Laboratories that dry samples which spoil in hot air need a benchtop vacuum drying oven. One person loads trays, shuts the door, draws a vacuum with a separate pump, heats for hours and watches the load. Dry inert gas is sometimes let in. Loads are never flammable. The oven runs daily, often overnight, in a clean indoor room.

It is a mid-priced instrument: cost matters, but so do years of service and easy repair. The maker is a sheet-metal and welding shop with a small machine room. It can't pay for large press tools, and final assembly must need only hand tools and a hoist.

If the temperature control fails, the oven must protect itself. It must hold its vacuum with the pump shut off.

| Need | Target or limit |
|---|---|
| Volume | 600 a year |
| Chamber | at least 55 L |
| Shelves | two, each at least 300 x 400 mm, 110 mm headroom, 10 kg load |
| Shelf temperature | 200 °C within 4 h, empty, under vacuum |
| Shelves after a control fault | at most 270 °C |
| Vacuum | full, against 1.01 bar outside |
| Purge gas | supply up to 0.35 bar; chamber never over 0.1 bar |
| Outside | at most 700 wide, 620 high, 800 mm deep with handle shut and cord bent |
| Mass | at most 120 kg |
| Supply | 120 V, NEMA 5-20 outlet, at most 16 A continuous |
| Pump and gas hoses | 1/4 in bore |
| Door | opens at least 90°; view at least 250 mm square; at most 50 N at the handle; bears a 100 N lean when open |
| Sides and roof | at most 60 °C with shelves at 200 °C, room at 25 °C |

# The design

**What the vacuum and the heat ask for**

Air outside puts 0.101 N on every square millimetre: 14 kN on a door sealed along a 372 mm square. In a vacuum no air carries heat, so the shelves warm only by radiation and contact. The chamber swells as it heats, while the cabinet and door must stay cool and in line.

**Shape and layout**

1. *Square chamber, 356 x 356 x 508 mm, 64 L.* A round one stands vacuum with a thinner wall. But two 300 mm shelves with headroom out to their edges fill about 300 x 260 mm, so it needs a 400 mm bore, and it has no flat walls for heaters. I take the square and pay for it in ribs.
2. *Controls beside the chamber.* Chamber, ribs and insulation stand 518 mm high. A 108 mm control bay underneath would bring the oven to about 660 mm with its feet. Even a 55 L square chamber of this depth would leave it over 620. Beside the chamber, the cabinet is 635 wide and 556 high.

**Keeping flat walls flat**

3. *5 mm stainless 304 with hoops.* A plain 5 mm square tube would see 0.101 × 361² / (2 × 5²) = 263 MPa at its corners, beyond yield. Plain 8 mm would pass near 105 MPa but adds 17 kg. Two closed hoops of 25 x 12 mm ribs and an extra floor yoke add about 8.5 kg.
   - Wall between hoops: 0.101 × 200² / (2 × 5²) = 81 MPa.
   - Hoop corner, with 100 mm of wall acting with the rib: 245 N m / 2,690 mm³ = 91 MPa.
4. *The ribs are also the mounts.* Two 3 mm stainless bearers touch only the floor ribs, at four small perches, so little heat flows down. Slots there let the chamber grow.

**Getting heat to the shelves**

5. *Heat the walls, not the shelves.* Heated shelves respond faster but need 13 A feedthroughs in a hot vacuum wall, and they couldn't simply be pulled out. Four 400 W strip heaters on the side walls draw 1600 / 120 = 13.3 A.
6. *Aluminium spreaders.* 4 mm of soft aluminium carries about ten times the heat along the wall that 5 mm of stainless does (4 × 220 against 5 × 16). Each heater lies on an upper and a lower angle, 4 mm apart, so both seat on their walls whatever the chamber's exact size. Disc springs keep them clamped as they bed in.
7. *Three separate sensors.* The thermostat's dial stops at 255 °C. A limiter opens at 285 °C and a one-shot fuse at 320 °C. Each is clamped to a different heater's spreaders.
8. *Glass wool*, about 70 mm thick over the roof and under the floor, and 45 to 50 mm at the sides, where the heaters take the space between the ribs.

**A door that doesn't have to be accurate**

9. *Floating glass.* Glass fixed in the door would make hinge and latch set the gasket's squeeze on a flange that moves with heat. Instead a 15 mm tempered pane floats on eight springs of about 50 N. They lay it on the gasket, and vacuum then presses it home, so the door's frame carries none of the 14 kN. Glass stress is 0.287 × 0.101 × 372² / 15² = 18 MPa.
10. *The pane is also the relief.* Pressure from within lifts it off the bead at roughly 550 N / 0.138 m² = 0.04 bar.
11. *Hinge on the cool cabinet.* The hinge is screwed to posts on a steel pillar behind the front frame. The door's 13 kg and a 100 N lean make 73 N m. Over 0.49 m that is 150 N at the pillar's top; I allow 160 N. A long stainless tie takes it to the chamber's rear hoop.
12. *Cam latch.* The springs put about 200 N on the latch. An 8° ramp draws the door in, then the pin rests on a flank concentric with the pivot, so the springs can't drive it back.
13. *Polycarbonate shield*, 6 mm in front of the door, against burns and splinters.

**The vacuum line**

14. One three-way valve gives evacuate, shut and vent. 1/4 in copper tube with compression joints can be undone for service. From the gauge tee the line runs level or falls, so condensate passes on toward the pump.

**Making 600 a year without press tools**

- Cabinet, door pan, liner, bearers and rack: laser or punched sheet, folded on the brake. Bends need straight flanges and open corners.
- Chamber: two folded halves, a back and a flange, TIG welded. The flange carries 2 mm of stock and is faced and grooved after welding, because welding warps it.
- Pillar, posts, bars and glass seats: sawn stock, drilled in jigs.
- Latch base and keeper: milled. Spacers and knob hubs: turned.
- Gasket: compression moulded. Knob and valve handle: small moulds, over brass hubs.
- Bought: heaters, thermostat, limiter, fuse, glass, piano hinge, gauge, valve, fittings, wool cut to size, switch, breaker and cord.

**Order of assembly**

1. Weld and coat the base, frame and housing. Weld, machine, passivate and leak test the chamber.
2. Clamp on spreaders, heaters and limiter. Bolt on the bearers and lower the chamber onto the base by its top ribs.
3. Slide in the floor wool with its heater jumpers. Fit partition, heater leads, fuse and front frame; bolt the tie.
4. Press in the gasket and slide in the rack. Build the door face down, hang it, set its distance from the flange at the slotted hinge, then fit the keeper.
5. Hang the finished control panel, clamp the thermostat's bulb, and connect the wires.
6. Add the side and roof wool, connect the chamber tube, add the back wool, slide on the housing, and fit the rear panel on its service loop.
7. Test earth, insulation, vacuum and heat.

**Check against the brief**

| Target | Verdict |
|---|---|
| 600 a year | suits the processes; not costed |
| 55 L | met, 64 L |
| Shelves | met: 344 x 480 mm outside, 130 mm least headroom; 100 N is 17 N or 2.4 MPa a rivet, and bends the sheet to about 8 MPa, where 5052 at 200 °C yields near 75 MPa |
| 200 °C in 4 h | estimated 217 °C; to be tested |
| Control fault, 270 °C | estimated under 250 °C; to be tested |
| Full vacuum | 91 MPa by hand, where 304 at 250 °C yields near 118 MPa; heat-up stress open, see below; holding vacuum to be tested |
| Purge, 0.1 bar | pane lifts near 0.04 bar; to be tested at full gas flow |
| Outside | met: 635 x 556, about 725 mm deep with cord |
| 120 kg | estimated 108 kg; to be weighed |
| 16 A, NEMA 5-20 | met, 13.3 A |
| 1/4 in hoses | met, two barbs |
| Door opening and view | view met, 280 mm square; opening met as drawn, 101°, but 90° to be checked with the stay fitted |
| Handle, 50 N | about 20 N plus pivot friction; to be tested |
| 100 N lean | missed when it pushes the open door against its buffers, until the stay below is fitted; downward, the tie's drilled leg sees at most 160 × 19 / 18 = 169 MPa, under its 205 MPa yield, door sag to be tested |
| Sides and roof, 60 °C | sides in doubt beside the heaters, where only 50 mm of wool lies; roof not worked out yet; both to be tested, and if too hot given thicker wool, for which the size limits leave about 64 mm each way |
| Years of service, easy repair | life not shown: thermostat contacts at 13.3 A and hot gasket to be worked out; heaters, limiter and fuse lie behind screwed covers |
| Hand tools and hoist | met as drawn: screws, nuts and push fits |

**Weak spots, all still open**

- Pushing the open door against its buffers multiplies the force: 100 N on a 450 mm arm, against buffers about 32 mm from the pin, makes 1.4 kN. The thin hinge leaf comes near yield locally, so the door mustn't be flung open. Before release, a stay fixed farther out from the pin must catch the door past 90° but before the leaf meets the buffers; to be tested with a flung door. Still to be worked out are its anchors on door and cabinet, the force that a flung door puts on them, and where the stay lies when the door is shut. The model has no such stay yet.
- During a full heat-up from cold, uneven temperature may raise the chamber's stress to about 220 MPa for a while. This needs a test. It is also past 304's yield, so I must first work out whether the flange stays flat over many heat-ups; if not, the heaters need a slower start, which the model lacks.
- If thermostat and limiter both stick, the heaters may reach about 456 °C before the fuse opens, just over their leads' 450 °C rating. Thermostat, limiter and the fuse with its harness are then replaced, and the heater leads inspected. Before release the leads need a higher rating, or the fuse a lower opening temperature that still clears the limiter's.

design.py (build123d, millimetres) builds the pieces and their assembly, and ends with product, the parts list, where each made piece names the folder of its shop programs. Its other words: bodies: what moves as one, the first standing still; joins: how the copies of a body hold; joints: a tree, each at 0 in the pose drawn; after: joints that move first; holds_by: the pair that keeps a setting, or hand, or load; lifts_off: kept on by its weight, or free to be pulled out; stops: copies that meet at the end of a range; springs: their two ends; order: each copy with the way it comes from, and how far; show: about six seconds of the product at work; comes_out: pulls right out; in_place: wound, tied or threaded where it sits; carries: the load of its use; yearly: how many are made in a year; spec: the ratings, loads, sizes and flows of such a product; tools: tool points with their payload; harnesses: wires and cables with their ends, holds and runs, cut to length. Part 1 of 5:

FILE: design.py
"""Benchtop vacuum drying oven, 65 L, 120 V, 1600 W. The rear faces -y, the door +y, and the control bay lies at +x."""
import math
from functools import cache

from build123d import *


# ---------------------------------------------------------------- cabinet
WIDTH, DEPTH, HEIGHT = 635, 584, 520
FOOT_D, FOOT_NECK_D, FOOT_H, FOOT_X = 52, 36, 26, 282
FOOT_STUD, FOOT_STUD_ROOM, FOOT_PLATE_R, FOOT_PLATE_T = 8, 8, 12, 2
RAIL_W, RAIL_H, RAIL_L, RAIL_T = 35, 8, 626, 1.5
RAIL_YS = (74, 284, 494)
BASE_T, BASE_W, BASE_LIP = 2, RAIL_L, 20
BASE_Z = FOOT_H + RAIL_H
FLOOR_Z = BASE_Z + BASE_T
MID_Z, TOP_Z = FLOOR_Z + HEIGHT / 2, FLOOR_Z + HEIGHT
SKIN_T, LIP, SHEET_GAP, MITRE_GAP, CORNER_R = 1.2, 19, 0.2, 0.3, 6
LIPS_APART = WIDTH - 2 * LIP - 2  # what fits between the housing's lips
PILOT, CLEAR_ST, SMALL_PILOT = 3.3, 4.8, 2.3  # for tapping screws ST4.2 and ST2.9
COLLAR_H = 1.2  # the housing's pilots are extruded, as their screws come out at each service
CLEAR, CORE = {4: 4.5, 5: 5.5, 6: 6.6}, {4: 3.3, 5: 4.2, 6: 5}
REAR_W, REAR_TOP_Z = 629, TOP_Z - 1
REAR_ROW_XS, REAR_SIDE_X, REAR_SIDE_PITCH = (-279.5, -93, 93, 279.5), 306.5, 196.5
REAR_UPPER = [(x, TOP_Z - 10.5) for x in REAR_ROW_XS]
REAR_LOWER = [(x, BASE_Z + 11) for x in REAR_ROW_XS]
REAR_SIDES = [(s * REAR_SIDE_X, MID_Z + k * REAR_SIDE_PITCH) for s in (-1, 1) for k in (-1, 0, 1)]
BAY_X = 259
SLOT_L, SLOT_W, SLOT_STEP = 25.4, 3, 38.1
REAR_SLOT_PITCH, REAR_SLOT_COUNT, REAR_SLOT_Z = 6.35, (9, 11), MID_Z - 1
SIDE_SLOT_PITCH, SIDE_SLOT_Z = 12.5, MID_Z - 21
SIDE_SLOT_COUNT = (11, 27)
SERVICE_Z, BLANK_X, BREAKER_X, EARTH_X, CORD_X = FLOOR_Z + 30, 178, 205.5, 260.5, 285
SERVICE_HOLE, CORD_HOLE, CORD_HOLE_FLATS, CORD_D = 12.7, 20, 18, 10.8
HOUSING_SCREWS = [(s * (WIDTH / 2 - 12), y) for s in (-1, 1) for y in (36, 180, 390, 540)]
FRAME_T, FRAME_PLAY, FRAME_AIR = 1.5, 0.5, 3.5  # the air gap parts the front frame from the hot flange, whose top rises by 1.2
TRIM_T, TRIM_LAP, TRIM_LIP_T, TRIM_LIP_AHEAD = 1, 2.3, 0.8, 6  # the seal over that gap
HOOK_T, HOOK_W, HOOK_FOOT, HOOK_STEP, HOOK_L, HOOK_FLARE = 0.8, 25, 16, 3, 44, (5, 1.5)  # the housing's clips
HOOK_FREE = 1  # degrees that a tongue is bent further than it sits: its mouth is then 1.3, for the frame's 1.5
HOOK_Y, HOOK_XS, HOOK_PITCH, HOOK_ROOM = DEPTH - 13 - HOOK_L, (-170, 0, 170), 240, (35, 5)
GUARD_T, GUARD_H = 2, 9  # a collar in line with the door: it leaves a slot of 7.5, with the hot flange 20 behind it
FRAME_W, FRAME_H = WIDTH - 2 * (SKIN_T + FRAME_PLAY), HEIGHT - SKIN_T - FRAME_PLAY
FRAME_WINDOW = (94, 444)
FRAME_SCREWS = [(x, DEPTH - 11) for x in (-260, -120, 20, 160)]
PARTITION_X, PARTITION_Y0, PARTITION_LIP = 200.5, 4, 24
PARTITION_SCREWS = [(PARTITION_X + 11, y) for y in (160, 310, 460)]
PARTITION_PLAY = 1.5  # round the chamber's bearers
HATCH, HATCH_LAP = (100, 320), 14  # in the partition, one before each heater on the bay side
HATCH_PITCH = HATCH[1] + HATCH_LAP
KEEPER_X, MULLION_SCREW_Z = 192, 195
MULLION_SCREWS = [(KEEPER_X, MID_Z + s * MULLION_SCREW_Z) for s in (-1, 1)]
BREAKER_ROOM = (160, 70, SERVICE_Z + 26)  # the corner kept free for the breaker: from x, to y, to z

# ---------------------------------------------------------------- chamber
CHAMBER_X = (HEIGHT - WIDTH) / 2
BORE, BORE_L, BORE_R, WALL = 356, 508, 8, 5
SHELL = BORE + 2 * WALL
FLANGE, FLANGE_T, FLANGE_Y, FLANGE_STOCK = 396, 10, 594, 2  # faced and grooved after welding
SHELL_L = BORE_L - FLANGE_T
BACK_Y = FLANGE_Y - BORE_L - WALL
CHAMBER_Y = (BACK_Y + DEPTH - FRAME_T) / 2
RIB_H, RIB_T, RIB_R, RIB_BEVEL, RIB_PITCH, RIB_Y = 25, 12, 5, 4.5, 210, 292
RIB_L, RIBBED = BORE - 2 * BORE_R, SHELL + 2 * RIB_H
RIB_YS = (RIB_Y, RIB_Y + RIB_PITCH)
BACK, BACK_RIB_L, BACK_RIB_Z = 358, 340, 60  # the back leaves an open corner for its weld, which is dressed round
PORT = (120, 140)
BOSS_D, BOSS_L, BOSS_PLAY, BOSS_CHAMFER = 19, 17.5, 0.3, 0.5  # half coupling 1/4 NPT, ASME B16.11, class 3000
BOSS_H = BOSS_L - WALL
BEARER_T, BEARER_L, BEARER_H = 3, LIPS_APART - 7, MID_Z - RIBBED / 2 - FLOOR_Z
BEARER_LEG, BEARER_HOLE_Y, BEARER_PITCH = 50, 38, 255  # its foot, and the bolts that pass beside the rail
PERCH_W, PERCH_LEG, PERCH_HOLE_Y, PERCH_X, PERCH_RISE, PERCH_SLOT, PERCH_ROOT_R = 50, 28, 18, 170, 9, 8, 2.5  # the two perches that it holds up to the chamber
CARRIED_YS = (BACK_Y + PERCH_HOLE_Y + 1, RIB_YS[-1])  # the ribs that stand on them
BEARER_YS = [y - PERCH_HOLE_Y for y in CARRIED_YS]
RIB_TAP_XS, RIB_TAP_DEEP, RIB_DRILL_DEEP = (-PERCH_X, PERCH_X), 12, 16
LIFT_HOLE, LIFT_PITCH = 10, 210
STAY_T, STAY_W, STAY_LEG, STAY_TAP, STAY_END = 1.5, 20, 22, 20, 10
STAY_Z, STAY_SCREW_H, STAY_SLOT = MID_Z + RIBBED / 2, 14, 9

# ---------------------------------------------------------------- heating and insulation
HEATER_L, HEATER_W, HEATER_T = 305, 38, 8
HEATER_TAB, HEATER_TAB_T, HEATER_HOLE, HEATER_HOLE_Z = 28, 2, 8, 140  # it hangs by this tab and grows downward under its braces
HEATER_YS = [y - RIB_PITCH / 2 for y in RIB_YS]
# Each heater lies on an aluminium spreader, which carries its heat over the side wall and round onto roof and floor; the rear ones also reach onto the back.
# Bulb, limiter and fuse are each clamped on a spreader of their own. With the dial at its stop, 255, the shelves settle at 220 C and the limiter's seat at 255,
# which is 30 K under the limiter: their tolerances take 18. If the thermostat sticks, the limiter holds the load under 250 C and the heaters under the 450 C of their leads.
SPREADER_T, SPREADER_WING, SPREADER_GAP, SPREADER_STUD_X = 4, 150, 6, 100  # the gap clears the ribs' welds
SPREADER_SPLIT = 4  # between a spreader's upper and lower angle: it takes up the chamber's tolerance of 2 either way
SPREADER_W, SPREADER_TONGUE = (pitch - RIB_T - 2 * SPREADER_GAP for pitch in (RIB_PITCH, 2 * BACK_RIB_Z))
SPREADER_OUT, SPREADER_HOLE, SPREADER_WASHER = SHELL / 2 + SPREADER_T, {4: 8, 6: 10}, (6.6, 22, 2)  # the holes clear the studs' flanges and let it grow
POST_X, POST_Z, POST_SEAT, POST_H, LEAD_Z = 10, -135, 12.5, 21, -108  # the heater's two terminals, and where their leads pass the partition
BRACE_L, BRACE_W, BRACE_T, BRACE_SPAN = 78, 24, 4, 58
BRACE_ZS = (-95, 0, 95)
# Every nut that clamps the soft aluminium is an all-metal lock nut on two disc springs in series. A pair on M6 is pressed by 0.9 to 400 N, and keeps 315 N
# when its seat has bedded in by 0.3; a pair on M4 is pressed by 0.6 to 180 N. Wide washers keep the aluminium under 2 MPa.
DISC_SPRING, DISC_PRESSED = {4: (4.2, 12, 0.4, 0.4), 6: (6.2, 18, 0.6, 0.6)}, 0.75  # bore, outside, thickness, free cone; the share of the cone that is pressed down
DISC_H = {d: t + cone * (1 - DISC_PRESSED) for d, (_, _, t, cone) in DISC_SPRING.items()}
WIDE_WASHER, LOCK_NUT_H = (4.3, 16, 1.2), {4: 4.2, 6: 6}
BULB_D, BULB_L, BULB_BESIDE, BULB_STUD_PITCH, BULB_BRACKET_L = 3.1, 150, 60, 90, 110  # the bulb lies on the spreader, beside the front heater of the hinge side
CLIP_T, CLIP_TAIL, CLIP_REACH, CLIP_GRIP, CLIP_TOE = 0.5, 9, 18, 0.3, 1
CAPILLARY_D, CAPILLARY_R, CAPILLARY_X, CAPILLARY_Y, COIL_Y, COIL_R, COIL_TURNS, COIL_PITCH = 1.5, 8, 224, 556, 490, 25, 3, 2.5
CAPILLARY_Z = STAY_Z + CAPILLARY_D
LIMITER_STUD, LIMITER_EAR, LIMITER_EAR_W, LIMITER_EAR_T, LIMITER_TAB, LIMITER_H = (130, 0), 18, 19, 1.2, 6, 22
FUSE_STUD, FUSE_D, FUSE_L, FUSE_CLIP_L = (-LIMITER_STUD[0], 0), 6, 36, 16
WOOL_T, WOOL_L = 50, 2 * (CHAMBER_Y - BACK_Y)  # the outer layer; the inner one lies between the ribs
WOOL_W, WOOL_BAY, WOOL_END = RIBBED + 2 * WOOL_T, RIB_PITCH - RIB_T, DEPTH - FRAME_T - RIB_YS[-1] - RIB_T / 2
WOOL_FLOOR, WOOL_EDGE = BEARER_YS[1] - BEARER_YS[0] - BEARER_T, BACK_Y + WOOL_L - BEARER_YS[1] - BEARER_T
WOOL_REAR_BAY, WOOL_PAD_T = RIB_YS[0] - CARRIED_YS[0] - RIB_T, RIB_H - SPREADER_T
WOOL_DENSITY, WOOL_PACK = 64e-6, 0.4  # grams a cubic millimetre; oversize a side
SLAB_R, SLAB_ROOM, SLAB_CHANNEL, SLAB_HOLE = 10, (100, 70), 24, 20
LEAD_WAY, LEAD_WAY_Z, JUMPER_GROOVE, JUMPER_NOTCH = 30, 8, (16, 12), 36  # room for the wires: in the back slab, in the floor's batt, in the pads' ends
BACK_SLAB_Y = BACK_Y - SPREADER_T
BAY_SLAB_T, BAY_SLAB_SHORT = 45, 12  # it leaves room for the partition's grommets, and stops short of the keeper's bar
WOOL_REAR = (PARTITION_X - 1 + LIPS_APART / 2, TOP_Z - LIP - 1 - BREAKER_ROOM[2], BACK_SLAB_Y - WOOL_T)

# ---------------------------------------------------------------- door
DOOR, DOOR_DEEP, DOOR_T, DOOR_Y = 436, 42.5, 1.5, 643
DOOR_SCREW_Y = 614.5
HINGE_L, HINGE_T, HINGE_PIN, KNUCKLES, HINGE_LEAF, HINGE_PITCH = 406.4, 1.5, 3, 32, 31.5, 118.5
KNUCKLE_R = HINGE_PIN / 2 + HINGE_T
HINGE_X, HINGE_Y = CHAMBER_X - DOOR / 2 + HINGE_PIN / 2, FLANGE_Y + KNUCKLE_R
HINGE_ZS = [(k - 1.5) * HINGE_PITCH for k in range(4)]
HINGE_SLOT, LARGE_WASHER = 10, (5.3, 16, 1)
INNER_LEAF, INNER_SCREW, INNER_SCREWS = 15, 8.5, 8
INNER_ZS = [(k + 0.5) * HINGE_L / INNER_SCREWS - HINGE_L / 2 for k in range(INNER_SCREWS)]
KNUCKLE_RELIEF = 1  # in the pan's edge behind the leaf, so that the door can be set inward
# The door hangs on the cool cabinet: a pillar behind the front frame, bolted to the base and tied to the chamber's middle hoop, which heat moves neither forward nor back.
# Its weight and a lean of 100 N on its free edge make 73 N m, or 160 N in the tie.
PILLAR_W, PILLAR_DEEP, PILLAR_WALL, PILLAR_R, PILLAR_L, PILLAR_INSET = 40, 20, 2, 3, 510, 6
PILLAR_X, PILLAR_Y = (PILLAR_W - WIDTH) / 2 + PILLAR_INSET, DEPTH - FRAME_T - PILLAR_DEEP
CLEAT, CLEAT_T, CLEAT_L, CLEAT_HOLE_Y, CLEAT_PITCH = 25, 4, 100, 16, 76  # the pillar's foot
CLEAT_X = (CLEAT_L - LIPS_APART) / 2
CLEAT_BOLTS = [(CLEAT_X + s * CLEAT_PITCH / 2, PILLAR_Y - CLEAT_HOLE_Y) for s in (-1, 1)]
TIE_T, TIE_LEG, TIE_KNEE, TIE_STUD_H, TIE_HOLE = 3, 29, 30, 19, 8
TIE_END = (CHAMBER_X - RIBBED / 2 + STAY_TAP - PILLAR_X, RIB_Y - PILLAR_Y)
HINGE_POST_T, HINGE_POST_W, HINGE_POST_L = 10, 16, FLANGE_Y - PILLAR_Y
HINGE_POST_X = PILLAR_X + (PILLAR_W + HINGE_POST_T) / 2
HINGE_POST_SHIFT = HINGE_X + INNER_SCREW - HINGE_POST_X
BUFFER_D, BUFFER_H, BUFFER_R, BUFFER_STEM, BUFFER_BARB, BUFFER_ROOM = 12, 4, 2, 4, (5.2, 4), 6
BUFFER_X, BUFFER_ZS = BUFFER_D - WIDTH / 2, (-150, -30, 30, 150)  # clear of the hinge's screws
DOOR_SWING = 101
WINDOW, WINDOW_R = 280, 12
SHIELD, SHIELD_T, SHIELD_GAP, SHIELD_PITCH, SHIELD_HOLE = 332, 5, 6, 304, 10.5
SPACER_D, SLEEVE_D, SLEEVE_L, SPACER_CHAMFER = 16, 8, 5.2, 0.4
GLASS, GLASS_T, GLASS_R = 406, 15, 10
SEAT_W, SEAT_H, SEAT_WALL, SEAT_R, SEAT_VENT, SEAT_FRAME = 35, 15, 2, 2.5, 3, DOOR - 2 * (DOOR_T + FRAME_PLAY)
SEAT_L, SEAT_Y = SEAT_FRAME - SEAT_W - SEAT_VENT, DOOR_Y - DOOR_T - SEAT_H
SEAT_SHIFT, SEAT_OUT = (SEAT_W - SEAT_VENT) / 2, (SEAT_FRAME - SEAT_W) / 2
BAR_W, BAR_T, HINGE_BAR_L, LATCH_BAR_L = 18, 6, 380, 100  # tapped bars on the seats' frame
# The pane floats. Eight springs of 50 N lay it on the gasket's lip, so the latch draws only 200 N. Full vacuum presses
# the pane on with 14 kN, which squeezes the cold bead by 1.4 to 2.5 as its hardness varies; hinge, latch and liner carry none of it.
PANE_FLOAT, BEAD_SQUEEZE = 3.5, 1.9
BEAD, BEAD_W, BEAD_H, BEAD_R = 372, 10, 12, 2.5  # silicone, 60 Shore A
BEAD_BASE_W = 14  # its shoulders stand on the flange, so that the air outside can't roll the greased bead inward
SEAL_LIP_T, SEAL_LIP_L, SEAL_LIP_ANGLE, SEAL_LIP_ROOT = 1.4, 7, 55, (4, 8)
GROOVE_DEEP, GASKET_GRIP, GASKET_LEAD = 6, 0.4, 1.2  # its foot is wider than the groove by twice the grip, and heat only tightens it
GLASS_Y = FLANGE_Y + BEAD_H
CUP_D, CUP_T, CUP_SPIGOT, CUP_CHAMFER, CUSHION_D, CUSHION_T = 13, 1.5, (9.6, 8), 0.8, 14, 1
CUP_Y = GLASS_Y + GLASS_T + CUSHION_T
PANE_LIFT = SEAT_Y - CUP_Y  # the hot bead and flange lift it by 2.9 at most; with the rest it leaves the bead and lets off any pressure from within
SPRING_D, SPRING_WIRE, SPRING_COILS, SPRING_FREE, SPRING_HOLE = CUP_D, 1.5, 4, 23, 16
SPRING_L, SPRING_PITCH, SPRING_OUT = PANE_LIFT - CUP_T + SEAT_H - SEAT_WALL, 220, 192
LINER_PLAY, LINER_DEEP, LINER_WINDOW, LINER_PITCH, LINER_PAD_PITCH = 0.3, 6.5, 394, 413, 390
LINER = DOOR - 2 * (DOOR_T + LINER_PLAY)
LINER_Y = GLASS_Y - CUSHION_T - PANE_FLOAT - SKIN_T
STANDOFF_L, STANDOFF_STUD, STANDOFF_TAP = SEAT_Y - LINER_Y - SKIN_T, 8, 13
BLOCK_X, BLOCK_L, BLOCK_W, EDGE_BLOCK_H = 135, 40, 12.5, 7
BAR_HOLE_Y = DOOR_SCREW_Y - SEAT_Y + BAR_W / 2
BLOCK_H = (DOOR - GLASS) / 2 - DOOR_T

# ---------------------------------------------------------------- latch
LATCH_Y, LATCH_REACH, LATCH_SWING = 623, 23, 85  # raised, the grip lies above the pivot, so a push on it holds the lever open against its stop
LATCH_BASE, LATCH_SCREW_Z, LATCH_SEAT, LATCH_PAD = (38, 92, 12), 38, 7, 62
LATCH_SLOT, LATCH_SET = 6, 2  # slots set the latch by so much each way, until the shut door's glass just meets the bead
LATCH_HOLES = [(DOOR_SCREW_Y - LATCH_Y, s * LATCH_SCREW_Z) for s in (-1, 1)]
PIVOT_D, PIVOT_PLAY, PIVOT_L, PIVOT_THREAD, PIVOT_HEAD = 8, 0.05, 10, 11, (13, 5.5)  # shoulder screw ISO 7379
PIVOT_WASHER, THRUST_T, WAVE_T = (8.4, 16), 1.6, 0.5
LEVER_T, LEVER_HUB_R, LEVER_CLIP_R, LEVER_ARM = 6, 18, 37, 14
LEVER_KNEE, LEVER_END = (52, -20), -78
CAM_NOSE, CAM_DWELL, CAM_END, CLIP_HEEL, CAM_RISE = 110, 174, 186, 216, 4.2  # angles about the pivot, and how far the ramp draws the door
STOP_R, STOP_ANGLE, STOP_D, STOP_SLOT, STOP_WEB, PIN_GRIP = 22, 305, 5, 6, 5, 0.03
STOP_ARC = (STOP_ANGLE - LATCH_SWING + 1.2, STOP_ANGLE - 1.2)  # shorter than the swing, as the slot is wider than its pin
GRIP_D, GRIP_L, GRIP_TOP, GRIP_SEAT, GRIP_BORE, GRIP_SCREWS = 22, 95, -36, 7.6, 9, (-49, -74)
GRIP_SLOT, GRIP_END_R, GRIP_CHAMFER = GRIP_TOP - LEVER_END + LEVER_ARM / 2, 6, 1.5
KEEPER, KEEPER_SCREW_Z, KEEPER_SEAT, KEEPER_PIN = (18, 60, 26), 20, 10, 8
KEEPER_BAR_L, KEEPER_BAR_ZS = 410, (-MULLION_SCREW_Z, -KEEPER_SCREW_Z, KEEPER_SCREW_Z, MULLION_SCREW_Z)
KEEPER_LUG, KEEPER_LUG_R, KEEPER_FILLET = 20, 8, 4.5
KEEPER_PIN_H, CAM_R = LATCH_Y - LATCH_REACH - DEPTH, LATCH_REACH + KEEPER_PIN / 2

# ---------------------------------------------------------------- shelves
RACK_W, RACK_L, RACK_H, RACK_T, RACK_Y, RACK_LIP, RACK_R = 348, 480, 350, 2, 335, 20, 12  # drawn out, the sides bear on the roof and can't tip
SHELF_ZS, RIVET_YS, RIVET_DROP = (45, 195), (-190, 0, 190), 11.5
RIVET_D, RIVET_HOLE, RIVET_HEAD = 3, 3.1, (5.3, 1.8, 2.9)  # the head's diameter, height and radius; the heads clear the walls by 2.2 a side
RACK_Z = MID_Z - BORE / 2
THERMOMETER_D, THERMOMETER_FACE, THERMOMETER_H, THERMOMETER_Y = 52, 48, 34, 540

# ---------------------------------------------------------------- control panel and vacuum line
PANEL_W, PANEL_H, PANEL_DEEP, PANEL_HOOK, TONGUE_INSET = 108, 516, 30, 17, 2
PANEL_Y, PANEL_Z = DEPTH + PANEL_DEEP, FLOOR_Z + PANEL_H / 2
PANEL_BACK_Y = PANEL_Y - SKIN_T
PANEL_STUDS = [(BAY_X + s * 30, FLOOR_Z + PANEL_H - 14) for s in (-1, 1)]
PANEL_SCREWS = [(BAY_X + s * 35, DEPTH + 14) for s in (-1, 1)]
PANEL_STUD_D, PANEL_STUD_NECK, PANEL_STUD_HEAD, PANEL_STUD_THREAD = 8, 2, (14, 4.5), 6
PANEL_STUD_RELIEF, PANEL_STUD_SLOT, PANEL_STUD_CHAMFER = (3, 1.2), (1.2, 1.5), 0.5
PANEL_NOTCH, SPINDLE_HOLE, BARB_HOLE, INDEX, INDEX_R = 10, 10, 19.5, (6, 1.5), 31
GAUGE_Z, SWITCH_Z, KNOB_Z, VALVE_Z, BARB_Z = 470, 375, 290, 190, 115
SWITCH_X, LAMP_X, PANEL_EARTH = BAY_X + 22, BAY_X - 22, (BAY_X, 420)
GAUGE_D, GAUGE_BEZEL, GAUGE_DEEP, GAUGE_NECK, GAUGE_STUD_X, GAUGE_SWEEP = 62, 72, 26, 9, 21, 270
GAUGE_BEZEL_H, GAUGE_FACE, GAUGE_STUD_L = 6, 58, 15
BRACKET_T, BRACKET_W, BRACKET_L, BRACKET_H, BRACKET_HOLE = 1.5, 32, 72, 28.5, 21
SWITCH_CUT, SWITCH_TILT, SWITCH_PIVOT, SWITCH_DEEP, SWITCH_TAB = (30.2, 22.2), 8, 1.1, 26, (10, 5.5)
LAMP_D, LAMP_DEEP, LAMP_TAB, LENS_D, LAMP_NUT = 12, 40, 3.5, 10, (15, 2.5)
STAT_BODY, STAT_SPAN, STAT_TAB, STAT_TURN = (44, 36, 30), 28, (10, -28, -21), 270
STAT_LOW, STAT_HIGH, DIAL_TOP = 30, 270, 255  # degrees C: the thermostat's range, and where the knob's rib meets its stop
DIAL_TURN = STAT_TURN * (DIAL_TOP - STAT_LOW) / (STAT_HIGH - STAT_LOW)
DIAL_STOP_R, DIAL_STOP_HEAD, DIAL_RIB_R = 20, (5.5, 3), 19.3  # a cap screw under the knob's skirt; the rib passes outside the thermostat's screws
SPINDLE_D, SPINDLE_L, SPINDLE_FLAT = 6, 23, 1.6
KNOB_D, KNOB_SKIRT_D, KNOB_SKIRT_H, KNOB_H, KNOB_GAP, KNOB_WALL = 32, 52, 5.5, 25, 0.8, 2.5
DRAFT, RIB_DRAFT = 1.5, 0.5
HUB_D, HUB_L, HUB_CHAMFER, HUB_R = 14, 13, 0.5, 1  # a brass hub, moulded in, carries the set screw of knob and handle
HUB_Z, KNOB_RIB, KNOB_FILLET = KNOB_H - KNOB_WALL - HUB_L, 1.3, 0.7
FLUTES, FLUTE_R, FLUTE_DEEP = 12, 3.5, 1
TICKS, TICK_W, TICK_DEEP = ((19, 3.5), (10, 6.5)), 0.8, 0.3  # the short and the long ones: count and length
KNOB_SCREW_Z = HUB_Z + HUB_L / 2
VALVE_BODY, VALVE_RUN, VALVE_BALL_Z, VALVE_BALL, VALVE_NECK, VALVE_TURN = 24, 24, -16, 16, 14, 90
VALVE_NECK_L, VALVE_NUT = 8, (18, 4)
TAB_R, TAB_ANGLE, TAB_D = 17, 45, 4
HANDLE_BAR = ((-15, 6), (0, 13), (18, 4))  # the bar's tail, middle and point: place and radius
NPT, NPT_PITCH, NPT_IN, NPT_OUT = 13.72, 1.411, 10, 3  # 1/4-18 NPT: the taper seals while the hexagon still stands off; drawn parallel
BULKHEAD, BULKHEAD_PITCH, BULKHEAD_L, BULKHEAD_HEX = 19.05, 1.588, 19, (25.4, 5)  # 3/4-16 UNF
TUBE_D, TUBE_WALL, TUBE_R, TUBE_IN, PASSAGE = 6.35, 0.8, 16, 13, 4.8  # 1/4 in compression joints, on soft copper, into which brass ferrules bite
FITTING_AF, FITTING_LEG, ELBOW_RISE, TEE_RUN, MALE_L = 14.3, 27, 12, 22, 27
FITTING_BODY, FITTING_NUT_L, PORT_AF = 14, 12, 19
TUBE_Z, TUBE_NOTCH, LOOP_Y, BARB_LOOP_Y = 520, 10, 500, 544
# Through the cool bay the chamber tube runs level, and from the tee the line only falls, so condensate passes on to the pump.
# With the housing off and the tee's nut undone, the tube springs up clear of the control panel.
BARB_X, VALVE_Y = VALVE_RUN + ELBOW_RISE, PANEL_BACK_Y + VALVE_BALL_Z
TEE_Y = PANEL_Y - GAUGE_DEEP - GAUGE_NECK - TEE_RUN
ELBOW_Y = BACK_Y - BOSS_H - ELBOW_RISE

# ---------------------------------------------------------------- electrics
PLUG_AT, PLUG_HEADING, PLUG_FACE, PLUG_L = (-84, -12), 58, (32, 27), 62  # NEMA 5-20P
PLUG_GRIP_L, PLUG_RIDGE, PLUG_SCOOP_R, PLUG_COLLAR, PLUG_SLOT, PLUG_TAIL = 33, 12, 8, (23, 13), (13.5, 3), (17, 13)
PLUG_LIVE, PLUG_NEUTRAL, PLUG_EARTH = (6.35, 5.2), (-9.1, 5.2), (0, -6.7)  # the neutral blade lies crosswise
BREAKER_BODY, BREAKER_TAB, BREAKER_COLLAR = (30, 15, 32), (9, 41), 1.5
BREAKER_NECK, BREAKER_NECK_L, BREAKER_NUT_D, BREAKER_NUT_H = 11, 6, 16, 4.5
BUTTON_D, BUTTON_L, BUTTON_TRAVEL = 7.5, 6, 2
BLANK_HEAD, BUSH_HEAD, BUSH_FLATS, BUSH_L = (16, 1.6), (24, 6), 22.5, 11
BAY_WALL_X = PARTITION_X + SKIN_T
BLOCK_Y, BLOCK_Z, POLE_PITCH, POLE_H, POLE_L = RIB_Y, 146, 10, 3.9, 15  # the terminal block's place, and the mains block's screw poles
POLE_D, POLE_SCREW_PITCH, POLE_WELL_H = 5.4, 9.6, 15.5
TAB_W, TAB_T, TAB_L = 6.3, 0.8, 8  # tabs DIN 46244, for push-on terminals
TAB_BLOCK, TAB_BLOCK_SPAN, TAB_BARRIER = (44, 42, 8), 54, (2, 12)  # the terminal block has a tab for each wire
TAB_POLE_PITCH, TAB_PITCH, TAB_ROWS = 14, 9, 4
LUG_T = 0.8  # a ring terminal's palm
GROMMET_HOLE, GROMMET_BORE = 16, 8  # terminals pass the hole; the grommet rides on its leads and grips them
FEED_GROMMET_Y = 27  # the heaters' leads pass beside the hatches, so that the covers come off freely
P_CLIP_W, P_CLIP_T, P_CLIP_BAND, P_CLIP_EAR, P_CLIP_HOLE = 12, 1.2, (9, 0.4), 8, 4.3  # lined clip DIN 3016-1
P_CLIP_D, LOOM_CLIP_D = 8, 11  # for three wires, and for seven
P_CLIP_SCREW = {d: d / 2 + P_CLIP_EAR for d in (P_CLIP_D, LOOM_CLIP_D)}
LEAD_STUD, LEAD_STUD_L, LEAD_OFF = (55, 0), 35, 34  # a clip on this stud holds the fuse's leads so far off the chamber's hot back
LEAD_CLIP_H = LEAD_OFF - P_CLIP_D / 2 - P_CLIP_T
GROMMETS = [(BACK_Y - LEAD_OFF, MID_Z + P_CLIP_SCREW[P_CLIP_D]), (HEATER_YS[1] + BULB_BESIDE, CAPILLARY_Z),
            *((BLOCK_Y + s * FEED_GROMMET_Y, MID_Z + LEAD_Z) for s in (-1, 1))]  # limiter, capillary, rear and front heaters
LIMITER_RISER_Y, LOOM_RISER_Y, LOOM_Z, SUPPLY_Z = 100, 515, 110, 88  # the looms run under the hatches, clear of the capillary
P_CLIPS = [Location((LIMITER_RISER_Y, 225)), Location((135, LOOM_Z), -90), Location((215, LOOM_Z), -90),
           Location((115, SUPPLY_Z), -90), Location((260, SUPPLY_Z), -90)]  # on the partition: three for the limiter's harness, two for the supply
LOOM_CLIPS = [Location((370, LOOM_Z), -90), Location((455, LOOM_Z), -90), Location((LOOM_RISER_Y, 210)), Location((LOOM_RISER_Y, 325))]
REAR_CLIP_STUD = (210, 112)  # inside the rear panel, beside the vents: its clip takes the pull of the service loop
BLOCK_SCREW_YS = (BLOCK_Y - TAB_BLOCK_SPAN / 2, BLOCK_Y + TAB_BLOCK_SPAN / 2)
MAINS_Y, MAINS_OUT, MAINS_BRACKET, MAINS_SCREW_Y, MAINS_SCREW_PITCH = 45, 24, (38, 36, 42), 16, 20  # the mains block faces the rear, on a bracket
HOUSING_EARTH, FRAME_EARTH = (50, 115), (225, 58)  # studs
BASE_EARTHS = ((250, 190, -90), (286, 55, 0), (286, 549, 180), (250, 280, -90), (250, 305, 90))  # and their lugs' ways: to mains block, housing, frame, chamber, control panel
FEED_TURNS = (50, 50, 130, 130)  # the lugs on the bay side's heaters lean toward their grommets
LUG_TURNS = (90, 20)  # on the earth screw: from the cord, and to the mains block
STUD_FLANGE_T = 0.7  # weld studs ISO 13918
WASHER = {4: (4.3, 9, 0.8), 5: (5.3, 10, 1), 6: (6.4, 12, 1.6)}  # ISO 7089
LOCK_WASHER, LOCK_WASHER_SPLIT = (4.1, 7.6, 0.9), 0.5  # DIN 127 B, pressed flat

X, Y, Z = Vector(1, 0, 0), Vector(0, 1, 0), Vector(0, 0, 1)
UP, DOWN = (Align.CENTER, Align.CENTER, Align.MIN), (Align.CENTER, Align.CENTER, Align.MAX)
SIDES = (-1, 1)


def polar(r, angle):
    return r * math.cos(math.radians(angle)), r * math.sin(math.radians(angle))


def at(point, axis, across=None):
    """A place whose z runs along axis. On an upright face its y points up, unless across gives its x."""
    return Plane(point, x_dir=across or (X if abs(axis.Z) > 0.9 else Z.cross(axis)), z_dir=axis).location


def corner_r(size):
    """Corner radius of a square that runs parallel to the chamber's bore."""
    return BORE_R + (size - BORE) / 2


def sharp_corners(sketch):
    loops = [wire.order_edges() for wire in sketch.wires()]
    return [sketch.vertices().sort_by_distance(a @ 1)[0] for edges in loops for a, b in zip(edges, edges[1:] + edges[:1]) if (a % 1).dot(b % 0) < 0.99]


def fold(corner, inward, up, length, leg, t, r=None, ear=0, mitre=False):
    """A square bend with its leg. corner: the middle of the sharp outer edge; ear: how far the leg runs past each end of the bend."""
    outer, half = (r or t) + t, length / 2 + ear
    tip = half - (leg - outer) * mitre
    with BuildPart() as flange:
        with BuildSketch(Plane(corner, x_dir=inward, z_dir=inward.cross(up))):
            with Locations((outer, outer)):
                Circle(outer)
                Circle(outer - t, mode=Mode.SUBTRACT)
            Rectangle(outer, outer, align=Align.MIN, mode=Mode.INTERSECT)
        extrude(amount=length / 2, both=True)
        with BuildSketch(Plane(corner, x_dir=up.cross(inward), z_dir=inward)):
            Polygon((-half, outer), (half, outer), (tip, leg), (-tip, leg), align=None)
        extrude(amount=t)
    return flange.part


def pan(w, h, deep, t):
    """A tray with closed corners; its outer face lies on z = 0 and its four sides stand up."""
    with BuildPart() as tray:
        Box(w - 4 * t, h - 4 * t, t, align=UP)
        for s in SIDES:
            add(fold((s * w / 2, 0, 0), X * -s, Z, h - 4 * t, deep, t, ear=2 * t - 2 * SHEET_GAP))
            add(fold((0, s * h / 2, 0), Y * -s, Z, w - 4 * t, deep, t, ear=t - SHEET_GAP))
    return tray.part


def half_ring(size, t, r, length):
    """One of two channels that close into a square tube; r is the radius inside its bends."""
    with BuildPart() as half:
        with BuildSketch():
            RectangleRounded(size, size, r + t)
            RectangleRounded(size - 2 * t, size - 2 * t, r, mode=Mode.SUBTRACT)
            split(bisect_by=Plane.YZ)
        extrude(amount=length)
    return half.part


def hex_bar(af, h):
    with BuildPart() as bar:
        with BuildSketch():
            RegularPolygon(af / 2, 6, major_radius=False)
        extrude(amount=h)
    return bar.part


def hexagon(af, h, bore=0):
    """A chamfered hexagon standing on z = 0."""
    reach, edge = af / math.sqrt(3) + 0.1, af * 0.07
    with BuildPart() as body:
        add(hex_bar(af, h))
        with BuildSketch(Plane.XZ):
            Polygon((bore / 2, 0), (af * 0.49, 0), (reach, edge), (reach, h - edge), (af * 0.49, h), (bore / 2, h), align=None)
        revolve(axis=Axis.Z, mode=Mode.INTERSECT)
    return body.part


# ================================================================ cabinet
def make_base():
    with BuildPart() as base:
        with BuildSketch():
            with Locations((0, 2 * BASE_T)):
                Rectangle(BASE_W, DEPTH - 2 * BASE_T, align=(Align.CENTER, Align.MIN))
            with Locations((BAY_X, DEPTH)):
                RectangleRounded(PANEL_W - 2 * TONGUE_INSET, 2 * (PANEL_DEEP - TONGUE_INSET), CORNER_R)  # tongue under the control panel
            with Locations(*HOUSING_SCREWS, *FRAME_SCREWS, *PARTITION_SCREWS, *PANEL_SCREWS):
                Circle(CLEAR_ST / 2, mode=Mode.SUBTRACT)
            with Locations(*[(0, y + BEARER_HOLE_Y) for y in BEARER_YS]), GridLocations(BEARER_PITCH, 0, 3, 1):
                Circle(CLEAR[6] / 2, mode=Mode.SUBTRACT)
            with Locations(*CLEAT_BOLTS):
                Circle(CLEAR[5] / 2, mode=Mode.SUBTRACT)
            with Locations(*[(s * FOOT_X, y) for s in SIDES for y in RAIL_YS[::2]]):
                Circle(FOOT_STUD_ROOM / 2, mode=Mode.SUBTRACT)  # room for the feet's studs
        extrude(amount=BASE_T)
        add(fold((0, 0, 0), Y, Z, LIPS_APART, BASE_LIP, BASE_T))
        with BuildSketch(Plane.XZ), Locations(*[(x, z - BASE_Z) for x, z in REAR_LOWER]):
            Circle(PILOT / 2)
        extrude(amount=-BASE_T, mode=Mode.SUBTRACT)
    return base.part


def make_rail():
    with BuildPart() as rail:
        Box(RAIL_L, RAIL_W - 4 * RAIL_T, RAIL_T, align=UP)
        for s in SIDES:
            add(fold((0, s * RAIL_W / 2, 0), Y * -s, Z, RAIL_L, RAIL_H, RAIL_T))
        with GridLocations(2 * FOOT_X, 0, 2, 1):
            Hole(CLINCH[6][0] / 2)
    return rail.part


def make_housing():
    t, bend = SKIN_T, 2 * SKIN_T
    length, middle = DEPTH - bend, (DEPTH + bend) / 2
    with BuildPart() as housing:
        with Locations((0, middle, HEIGHT)):
            Box(WIDTH - 2 * bend, length, t, align=DOWN)
        add(fold((0, 0, HEIGHT), Y, -Z, WIDTH - 2 * (bend + MITRE_GAP), LIP, t, mitre=True))
        for s in SIDES:
            add(fold((s * WIDTH / 2, middle, HEIGHT), X * -s, -Z, length, HEIGHT - bend, t))
            add(fold((s * WIDTH / 2, 0, HEIGHT / 2), Y, X * -s, HEIGHT - 2 * (bend + MITRE_GAP), LIP, t, mitre=True))
            add(fold((s * WIDTH / 2, middle, 0), Z, X * -s, length, LIP, t))
        with Locations(*[at((x, 0, z - FLOOR_Z), Y) for x, z in REAR_UPPER + REAR_SIDES], *HOUSING_SCREWS):
            Cylinder((PILOT + t) / 2, t + COLLAR_H, align=UP)
            Cylinder(PILOT / 2, t + COLLAR_H, align=UP, mode=Mode.SUBTRACT)
        with BuildSketch(Plane.YZ.offset(WIDTH / 2)), Locations((DEPTH / 2, SIDE_SLOT_Z - FLOOR_Z)):
            with GridLocations(SLOT_STEP, SIDE_SLOT_PITCH, *SIDE_SLOT_COUNT):
                SlotOverall(SLOT_L, SLOT_W)
        extrude(amount=-t, mode=Mode.SUBTRACT)
    return housing.part

def make_rear_panel():
    with BuildPart() as panel:
        with BuildSketch():
            Rectangle(REAR_W, REAR_TOP_Z - BASE_Z, align=(Align.CENTER, Align.MIN))
            with Locations((0, -BASE_Z)):
                with Locations(*REAR_UPPER, *REAR_SIDES, *REAR_LOWER):
                    Circle(CLEAR_ST / 2, mode=Mode.SUBTRACT)
                with Locations((BAY_X, REAR_SLOT_Z)), GridLocations(REAR_SLOT_PITCH, SLOT_STEP, *REAR_SLOT_COUNT):
                    SlotOverall(SLOT_L, SLOT_W, rotation=90, mode=Mode.SUBTRACT)
                with Locations((BLANK_X, SERVICE_Z)):
                    Circle(SERVICE_HOLE / 2, mode=Mode.SUBTRACT)
                with Locations((BREAKER_X, SERVICE_Z)):
                    Circle(BREAKER_NECK / 2 + 0.25, mode=Mode.SUBTRACT)
                with Locations((EARTH_X, SERVICE_Z)):
                    Circle(CLEAR[4] / 2, mode=Mode.SUBTRACT)
        extrude(amount=SKIN_T)
        with BuildSketch(), Locations((CORD_X, SERVICE_Z - BASE_Z)):
            Circle(CORD_HOLE / 2)
            Rectangle(CORD_HOLE_FLATS, CORD_HOLE, mode=Mode.INTERSECT)
        extrude(amount=SKIN_T, mode=Mode.SUBTRACT)
    return panel.part


def make_front_frame():
    t = FRAME_T
    w, h = FRAME_W - 4 * t, FRAME_H - 4 * t
    with BuildPart() as frame:
        Box(w, h, t, align=UP)
        for s in SIDES:
            add(fold((s * FRAME_W / 2, 0, 0), X * -s, Z, h, LIP, t))
        add(fold((0, FRAME_H / 2, 0), -Y, Z, w, LIP, t, ear=t - SHEET_GAP))
        add(fold((0, -FRAME_H / 2, 0), Y, Z, LIPS_APART, LIP, t))
        with BuildSketch(), Locations((0, -FLOOR_Z - FRAME_H / 2)):
            with Locations((CHAMBER_X, MID_Z)):
                RectangleRounded(FLANGE + 2 * FRAME_AIR, FLANGE + 2 * FRAME_AIR, WALL + FRAME_AIR)
            with Locations(*[(HINGE_POST_X, MID_Z + z) for z in INNER_ZS]):
                Rectangle(HINGE_POST_T + 2 * SHEET_GAP, HINGE_POST_W + 2 * SHEET_GAP)
            with Locations(*[(BUFFER_X, MID_Z + z) for z in BUFFER_ZS]):
                Circle(BUFFER_STEM / 2)
            with Locations((BAY_X, MID_Z)):
                RectangleRounded(*FRAME_WINDOW, CORNER_R)
            with Locations(*PANEL_STUDS):
                Circle(CLINCH[4][0] / 2)
            with Locations(*[(KEEPER_X, MID_Z + z) for z in KEEPER_BAR_ZS]):
                Circle(CLEAR[5] / 2)
        extrude(amount=FRAME_T, mode=Mode.SUBTRACT)
        with BuildSketch(Plane.XZ.offset(FRAME_H / 2)), Locations(*[(x, DEPTH - y) for x, y in FRAME_SCREWS]):
            Circle(PILOT / 2)
        extrude(amount=-FRAME_T, mode=Mode.SUBTRACT)
    return frame.part


def make_flange_guard():
    return half_ring(DOOR, GUARD_T, GUARD_T, GUARD_H)


def make_flange_seal():
    """Grips the edge of the frame's window, and keeps fibres in and spills out. Its lip, twice as long as the gap is wide, is bent forward by the flange's rim and follows it as it grows."""
    window = FLANGE + 2 * FRAME_AIR
    root, tip = Vector(-TRIM_T / 2, TRIM_T / 2), Vector(TRIM_LIP_T / 2 - FRAME_AIR - CLIP_GRIP, TRIM_LIP_AHEAD)
    with BuildPart() as seal:
        with BuildSketch(mode=Mode.PRIVATE) as course:
            RectangleRounded(window, window, WALL + FRAME_AIR)
        with BuildSketch(Plane((window / 2, 0, 0), x_dir=X, z_dir=-Y)):
            with Locations((-TRIM_T, TRIM_T)):
                Rectangle(TRIM_LAP + TRIM_T, FRAME_T + 2 * TRIM_T, align=(Align.MIN, Align.MAX))
            Rectangle(TRIM_LAP, FRAME_T, align=(Align.MIN, Align.MAX), mode=Mode.SUBTRACT)
            SlotCenterPoint((root + tip) / 2, tip, TRIM_LIP_T)
        sweep(path=course.wire())
    return seal.part


def make_housing_clip():
    """Its foot is spot welded inside the housing. As that slides home, the tongue rides under the front frame's lip and pinches the two sheets together."""
    foot, (flare_l, flare_h) = HOOK_T / 2, HOOK_FLARE
    crest = FRAME_PLAY + FRAME_T + foot - CLIP_GRIP
    with BuildPart() as clip:
        with BuildSketch(Plane.XZ):
            with BuildLine():
                FilletPolyline((0, foot), (HOOK_FOOT, foot), (HOOK_FOOT + HOOK_STEP, foot + HOOK_STEP), (HOOK_L, crest), (HOOK_L + flare_l, crest + flare_h), radius=HOOK_T + foot)
            trace(line_width=HOOK_T)
        extrude(amount=HOOK_W / 2, both=True)
    return clip.part


def make_hinge_pillar():
    with BuildPart() as pillar:
        with BuildSketch(Plane.YZ):
            RectangleRounded(PILLAR_W, PILLAR_DEEP, PILLAR_R)
            RectangleRounded(PILLAR_W - 2 * PILLAR_WALL, PILLAR_DEEP - 2 * PILLAR_WALL, PILLAR_R - PILLAR_WALL, mode=Mode.SUBTRACT)
        extrude(amount=PILLAR_L / 2, both=True)
        with Locations(*[(z, BUFFER_X - PILLAR_X, PILLAR_DEEP / 2) for z in BUFFER_ZS]):
            Hole(BUFFER_ROOM / 2, 2 * PILLAR_WALL)  # clears the buffers' barbs
    return pillar.part


def make_hinge_post():  # welded to the pillar's side, it reaches through the front frame to the hinge
    with BuildPart() as post:
        with Locations((HINGE_POST_SHIFT, 0)):
            Box(HINGE_POST_T, HINGE_POST_W, HINGE_POST_L, align=DOWN)
        Hole(5 / 2, RIB_TAP_DEEP)  # tapped M5
        Hole(CORE[5] / 2, RIB_DRILL_DEEP)
    return post.part


def make_pillar_cleat():  # passes the twist of a door that is pushed against its buffers into the base
    with BuildPart() as cleat:
        with BuildSketch(Plane.YZ):
            Rectangle(CLEAT, CLEAT_T, align=Align.MIN)
            Rectangle(CLEAT_T, CLEAT, align=Align.MIN)
        extrude(amount=CLEAT_L / 2, both=True)
        with Locations((0, CLEAT_HOLE_Y)), GridLocations(CLEAT_PITCH, 0, 2, 1):
            Hole(5 / 2)  # tapped M5
    return cleat.part


def make_pillar_tie():
    """Holds the pillar's top against the open door's weight, and the cabinet's corner against a push. It is long, so it passes under 1 W and lets the chamber rise."""
    knee, end = Vector(0, -TIE_KNEE), Vector(TIE_END)
    with BuildPart() as tie:
        with BuildSketch():
            with Locations((0, -2 * TIE_T)):
                Rectangle(STAY_W, TIE_KNEE - 2 * TIE_T, align=(Align.CENTER, Align.MAX))
            SlotCenterPoint((knee + end) / 2, end, STAY_W)
            with Locations(end):
                SlotOverall(STAY_SLOT, CLEAR[5], rotation=90, mode=Mode.SUBTRACT)  # sets the hinge parallel to the flange
        extrude(amount=TIE_T)
        add(fold((0, 0, 0), -Y, Z, STAY_W, TIE_LEG, TIE_T))
        with Locations(at((0, 0, TIE_STUD_H), Y)):
            Hole(TIE_HOLE / 2)  # clears the stud's flange
    return tie.part


def make_door_buffer():
    barb_d, barb_l = BUFFER_BARB
    with BuildPart() as buffer:
        Cylinder(BUFFER_D / 2, BUFFER_H, align=UP)
        fillet(buffer.edges().sort_by(Axis.Z)[-1], BUFFER_R)
        Cylinder(BUFFER_STEM / 2, FRAME_T, align=DOWN)
        with Locations((0, 0, -FRAME_T)):
            Cone(barb_d / 4, barb_d / 2, barb_l, align=DOWN)
    return buffer.part


def make_partition():
    t, bend, front, high = SKIN_T, 2 * SKIN_T, DEPTH - FRAME_T, FRAME_H
    _, room_y, room_z = BREAKER_ROOM
    end, over = DEPTH - LIP - 1, BEARER_T + PARTITION_PLAY
    foot = (BEARER_YS[0] + BEARER_LEG + PARTITION_PLAY, BEARER_YS[1] - 2 * PARTITION_PLAY - BEARER_T)
    with BuildPart() as partition:
        with BuildSketch():
            with Locations((PARTITION_Y0, over)):
                Rectangle(front - bend - PARTITION_Y0, high - bend - over, align=Align.MIN)
            with Locations((foot[0], bend)):  # it stands between the bearers
                Rectangle(foot[1] - foot[0], over, align=Align.MIN)
            RectangleRounded(2 * (BEARER_YS[0] + 2 * BEARER_T), 2 * (room_z - FLOOR_Z), CORNER_R, mode=Mode.SUBTRACT)
            with Locations((BEARER_YS[1] + BEARER_T - PARTITION_PLAY / 2, 0)):
                SlotCenterToCenter(2 * (BEARER_H - PERCH_RISE), 2 * BEARER_T + PARTITION_PLAY, rotation=90, mode=Mode.SUBTRACT)
            with Locations((ELBOW_Y, high)):
                SlotCenterToCenter(2 * (high + FLOOR_Z - TUBE_Z), TUBE_NOTCH, rotation=90, mode=Mode.SUBTRACT)  # the chamber tube drops in here
            with Locations(*[(y, z - FLOOR_Z) for y, z in GROMMETS]):
                Circle(GROMMET_HOLE / 2, mode=Mode.SUBTRACT)
            with Locations(*[(y, HEIGHT / 2) for y in HEATER_YS]):
                RectangleRounded(*HATCH, SLAB_R, mode=Mode.SUBTRACT)
                with GridLocations(0, HATCH_PITCH, 1, 2):
                    Circle(PILOT / 2, mode=Mode.SUBTRACT)
            with Locations(*[(y, BLOCK_Z - FLOOR_Z) for y in BLOCK_SCREW_YS]):
                Circle(SMALL_PILOT / 2, mode=Mode.SUBTRACT)
            with Locations((MAINS_SCREW_Y, BLOCK_Z - FLOOR_Z)), GridLocations(0, MAINS_SCREW_PITCH, 1, 2):
                Circle(CLINCH[4][0] / 2, mode=Mode.SUBTRACT)
            for d, clips in ((P_CLIP_D, P_CLIPS), (LOOM_CLIP_D, LOOM_CLIPS)):
                with Locations((0, -FLOOR_Z)), Locations(*clips), Locations((P_CLIP_SCREW[d], 0)):
                    Circle(PILOT / 2, mode=Mode.SUBTRACT)
            with Locations(*[(y, STAY_Z + STAY_SCREW_H - FLOOR_Z) for y in RIB_YS]):
                Circle(CLEAR_ST / 2, mode=Mode.SUBTRACT)
        extrude(amount=t)
        add(fold((sum(foot) / 2, 0, 0), Y, Z, foot[1] - foot[0], LIP, t))
        add(fold(((room_y + end) / 2, high, 0), -Y, Z, end - room_y, LIP, t))
        add(fold((front, high / 2, t), -X, -Z, high - 4 * bend, PARTITION_LIP, t))
        with BuildSketch(Plane.XZ), Locations(*[(y, x - PARTITION_X) for x, y in PARTITION_SCREWS]):
            Circle(PILOT / 2)
        extrude(amount=-t, mode=Mode.SUBTRACT)
        with BuildSketch(Plane.YZ.offset(front)):
            with Locations(*[(HEIGHT / 2 + z, KEEPER_X - PARTITION_X) for z in KEEPER_BAR_ZS]):
                Circle(CLEAR[5] / 2)
        extrude(amount=-t, mode=Mode.SUBTRACT)
    return partition.part


def make_hatch_cover():
    with BuildPart() as cover:
        with BuildSketch():
            RectangleRounded(*(size + 2 * HATCH_LAP for size in HATCH), CORNER_R)
            with GridLocations(0, HATCH_PITCH, 1, 2):
                Circle(CLEAR_ST / 2, mode=Mode.SUBTRACT)
        extrude(amount=SKIN_T)
    return cover.part


def make_foot():
    with BuildPart() as foot:
        with BuildSketch(Plane.XZ):
            with BuildLine():
                Polyline((FOOT_NECK_D / 2, -11), (FOOT_NECK_D / 2, 0), (FOOT_PLATE_R, 0), (FOOT_PLATE_R, -FOOT_PLATE_T), (0, -FOOT_PLATE_T),
                         (0, 3 - FOOT_H), (FOOT_D / 2 - 7, -FOOT_H), (FOOT_D / 2 - 2, -FOOT_H))
                RadiusArc((FOOT_D / 2 - 2, -FOOT_H), (FOOT_D / 2, 2 - FOOT_H), -2)
                RadiusArc((FOOT_D / 2, 2 - FOOT_H), (FOOT_D / 2 - 4, 8 - FOOT_H), -7)
                RadiusArc((FOOT_D / 2 - 4, 8 - FOOT_H), (FOOT_NECK_D / 2, -11), 12.5)
            make_face()
        revolve(axis=Axis.Z)
    return foot.part


def make_foot_stud():
    with BuildPart() as stud:
        Cylinder(6 / 2, FOOT_STUD, align=UP)  # M6
        chamfer(stud.edges().sort_by(Axis.Z)[-1], 0.6)
        Cylinder(FOOT_PLATE_R, FOOT_PLATE_T, align=DOWN)
    return stud.part


# ================================================================ chamber
def make_chamber_half():
    return half_ring(SHELL, WALL, BORE_R, SHELL_L)


def make_chamber_back():
    with BuildPart() as back:
        with BuildSketch():
            RectangleRounded(BACK, BACK, corner_r(BACK))
            with Locations(PORT):
                Circle((BOSS_D + BOSS_PLAY) / 2, mode=Mode.SUBTRACT)
        extrude(amount=WALL)
    return back.part


def flange_blank(stock):
    with BuildPart() as blank:
        with BuildSketch(Plane.XY.offset(-stock)):
            RectangleRounded(FLANGE, FLANGE, WALL)
            RectangleRounded(BORE, BORE, BORE_R, mode=Mode.SUBTRACT)
        extrude(amount=FLANGE_T + stock)
    return blank.part


def make_chamber_flange():
    with BuildPart() as flange:
        add(flange_blank(0))
        with BuildSketch():  # the gasket's groove
            for size, mode in ((BEAD + BEAD_W, Mode.ADD), (BEAD - BEAD_W, Mode.SUBTRACT)):
                RectangleRounded(size, size, corner_r(size), mode=mode)
        extrude(amount=GROOVE_DEEP, mode=Mode.SUBTRACT)
    return flange.part


def make_rib():
    with BuildPart() as rib:
        Box(RIB_L, RIB_T, RIB_H, align=UP)
        chamfer(rib.edges().filter_by(Axis.Z), RIB_BEVEL)  # for the butt welds
    return rib.part


def make_floor_rib():
    """A yoke that wraps two of the chamber's corners, where vacuum bends the wall most. Two yokes and two straight ribs close into a hoop."""
    with BuildPart() as rib:
        with BuildSketch(Plane.XZ), Locations((0, -SHELL / 2)):
            RectangleRounded(RIBBED, RIBBED, RIB_R)
            RectangleRounded(SHELL, SHELL, corner_r(SHELL), mode=Mode.SUBTRACT)
            with Locations((0, RIB_L / 2)):
                Rectangle(RIBBED, RIBBED, align=(Align.CENTER, Align.MAX), mode=Mode.SUBTRACT)
        extrude(amount=RIB_T / 2, both=True)
    return rib.part


def make_top_rib():
    with BuildPart() as rib:
        add(make_floor_rib())
        with Locations(at((0, 0, RIB_H / 2), Y)), GridLocations(LIFT_PITCH, 0, 2, 1):
            Hole(LIFT_HOLE / 2)  # for the hoist's shackles, where the rib bends least
        with Locations(*[(s * (RIBBED / 2 - STAY_TAP), 0, RIB_H) for s in SIDES]):
            Hole(5 / 2, RIB_TAP_DEEP)  # tapped M5 for the stay, and for the pillar's tie
            Hole(CORE[5] / 2, RIB_DRILL_DEEP)
    return rib.part


def make_bottom_rib():
    with BuildPart() as rib:
        add(make_floor_rib())
        with Locations(*[(x, 0, RIB_H) for x in RIB_TAP_XS]):
            Hole(5 / 2, RIB_TAP_DEEP)  # tapped M5 for the bearers
            Hole(CORE[5] / 2, RIB_DRILL_DEEP)
    return rib.part


def make_back_rib():
    with BuildPart() as rib:
        Box(BACK_RIB_L, RIB_T, RIB_H, align=UP)
    return rib.part


def make_port_boss():
    """It is welded into the back with a plug in its thread, which is gauged again afterwards."""
    with BuildPart() as boss, Locations((0, 0, BOSS_H)):
        Cylinder(BOSS_D / 2, BOSS_L, align=DOWN)
        chamfer(boss.edges().filter_by(GeomType.CIRCLE), BOSS_CHAMFER)
        Hole(NPT / 2)  # taper thread 1/4-18 NPT, ASME B1.20.1
    return boss.part


def make_bearer():
    """A beam from foot to foot over one of the base's rails. Only its two perches touch the chamber, so that little heat flows down."""
    t, perches = BEARER_T, [CHAMBER_X + s * PERCH_X for s in SIDES]
    with BuildPart() as bearer:
        with BuildSketch(Plane.XZ) as web, Locations((0, 2 * t)):
            Rectangle(BEARER_L, BEARER_H - PERCH_RISE - 2 * t, align=(Align.CENTER, Align.MIN))
            fillet(web.vertices().group_by(Axis.Y)[-1], CORNER_R)
            with Locations(*[(x, 0) for x in perches]):
                Rectangle(PERCH_W, BEARER_H - 4 * t, align=(Align.CENTER, Align.MIN))
            fillet(web.vertices().group_by(Axis.Y)[-2].sort_by(Axis.X)[1:-1], PERCH_ROOT_R)
        extrude(amount=-t)
        add(fold((0, 0, 0), Z, Y, BEARER_L, BEARER_LEG, t))
        for x in perches:
            add(fold((x, 0, BEARER_H), -Z, Y, PERCH_W, PERCH_LEG, t))
        with BuildSketch(), Locations((0, BEARER_HOLE_Y)), GridLocations(BEARER_PITCH, 0, 3, 1):
            Circle(CLINCH[6][0] / 2)
        extrude(amount=t, mode=Mode.SUBTRACT)
        with BuildSketch(Plane.XY.offset(BEARER_H)), Locations(*[(x, PERCH_HOLE_Y) for x in perches]):
            SlotOverall(PERCH_SLOT, CLEAR[5])  # the chamber grows with heat: across in these slots, lengthwise by 1.2 as the two webs lean
        extrude(amount=-t, mode=Mode.SUBTRACT)
    return bearer.part
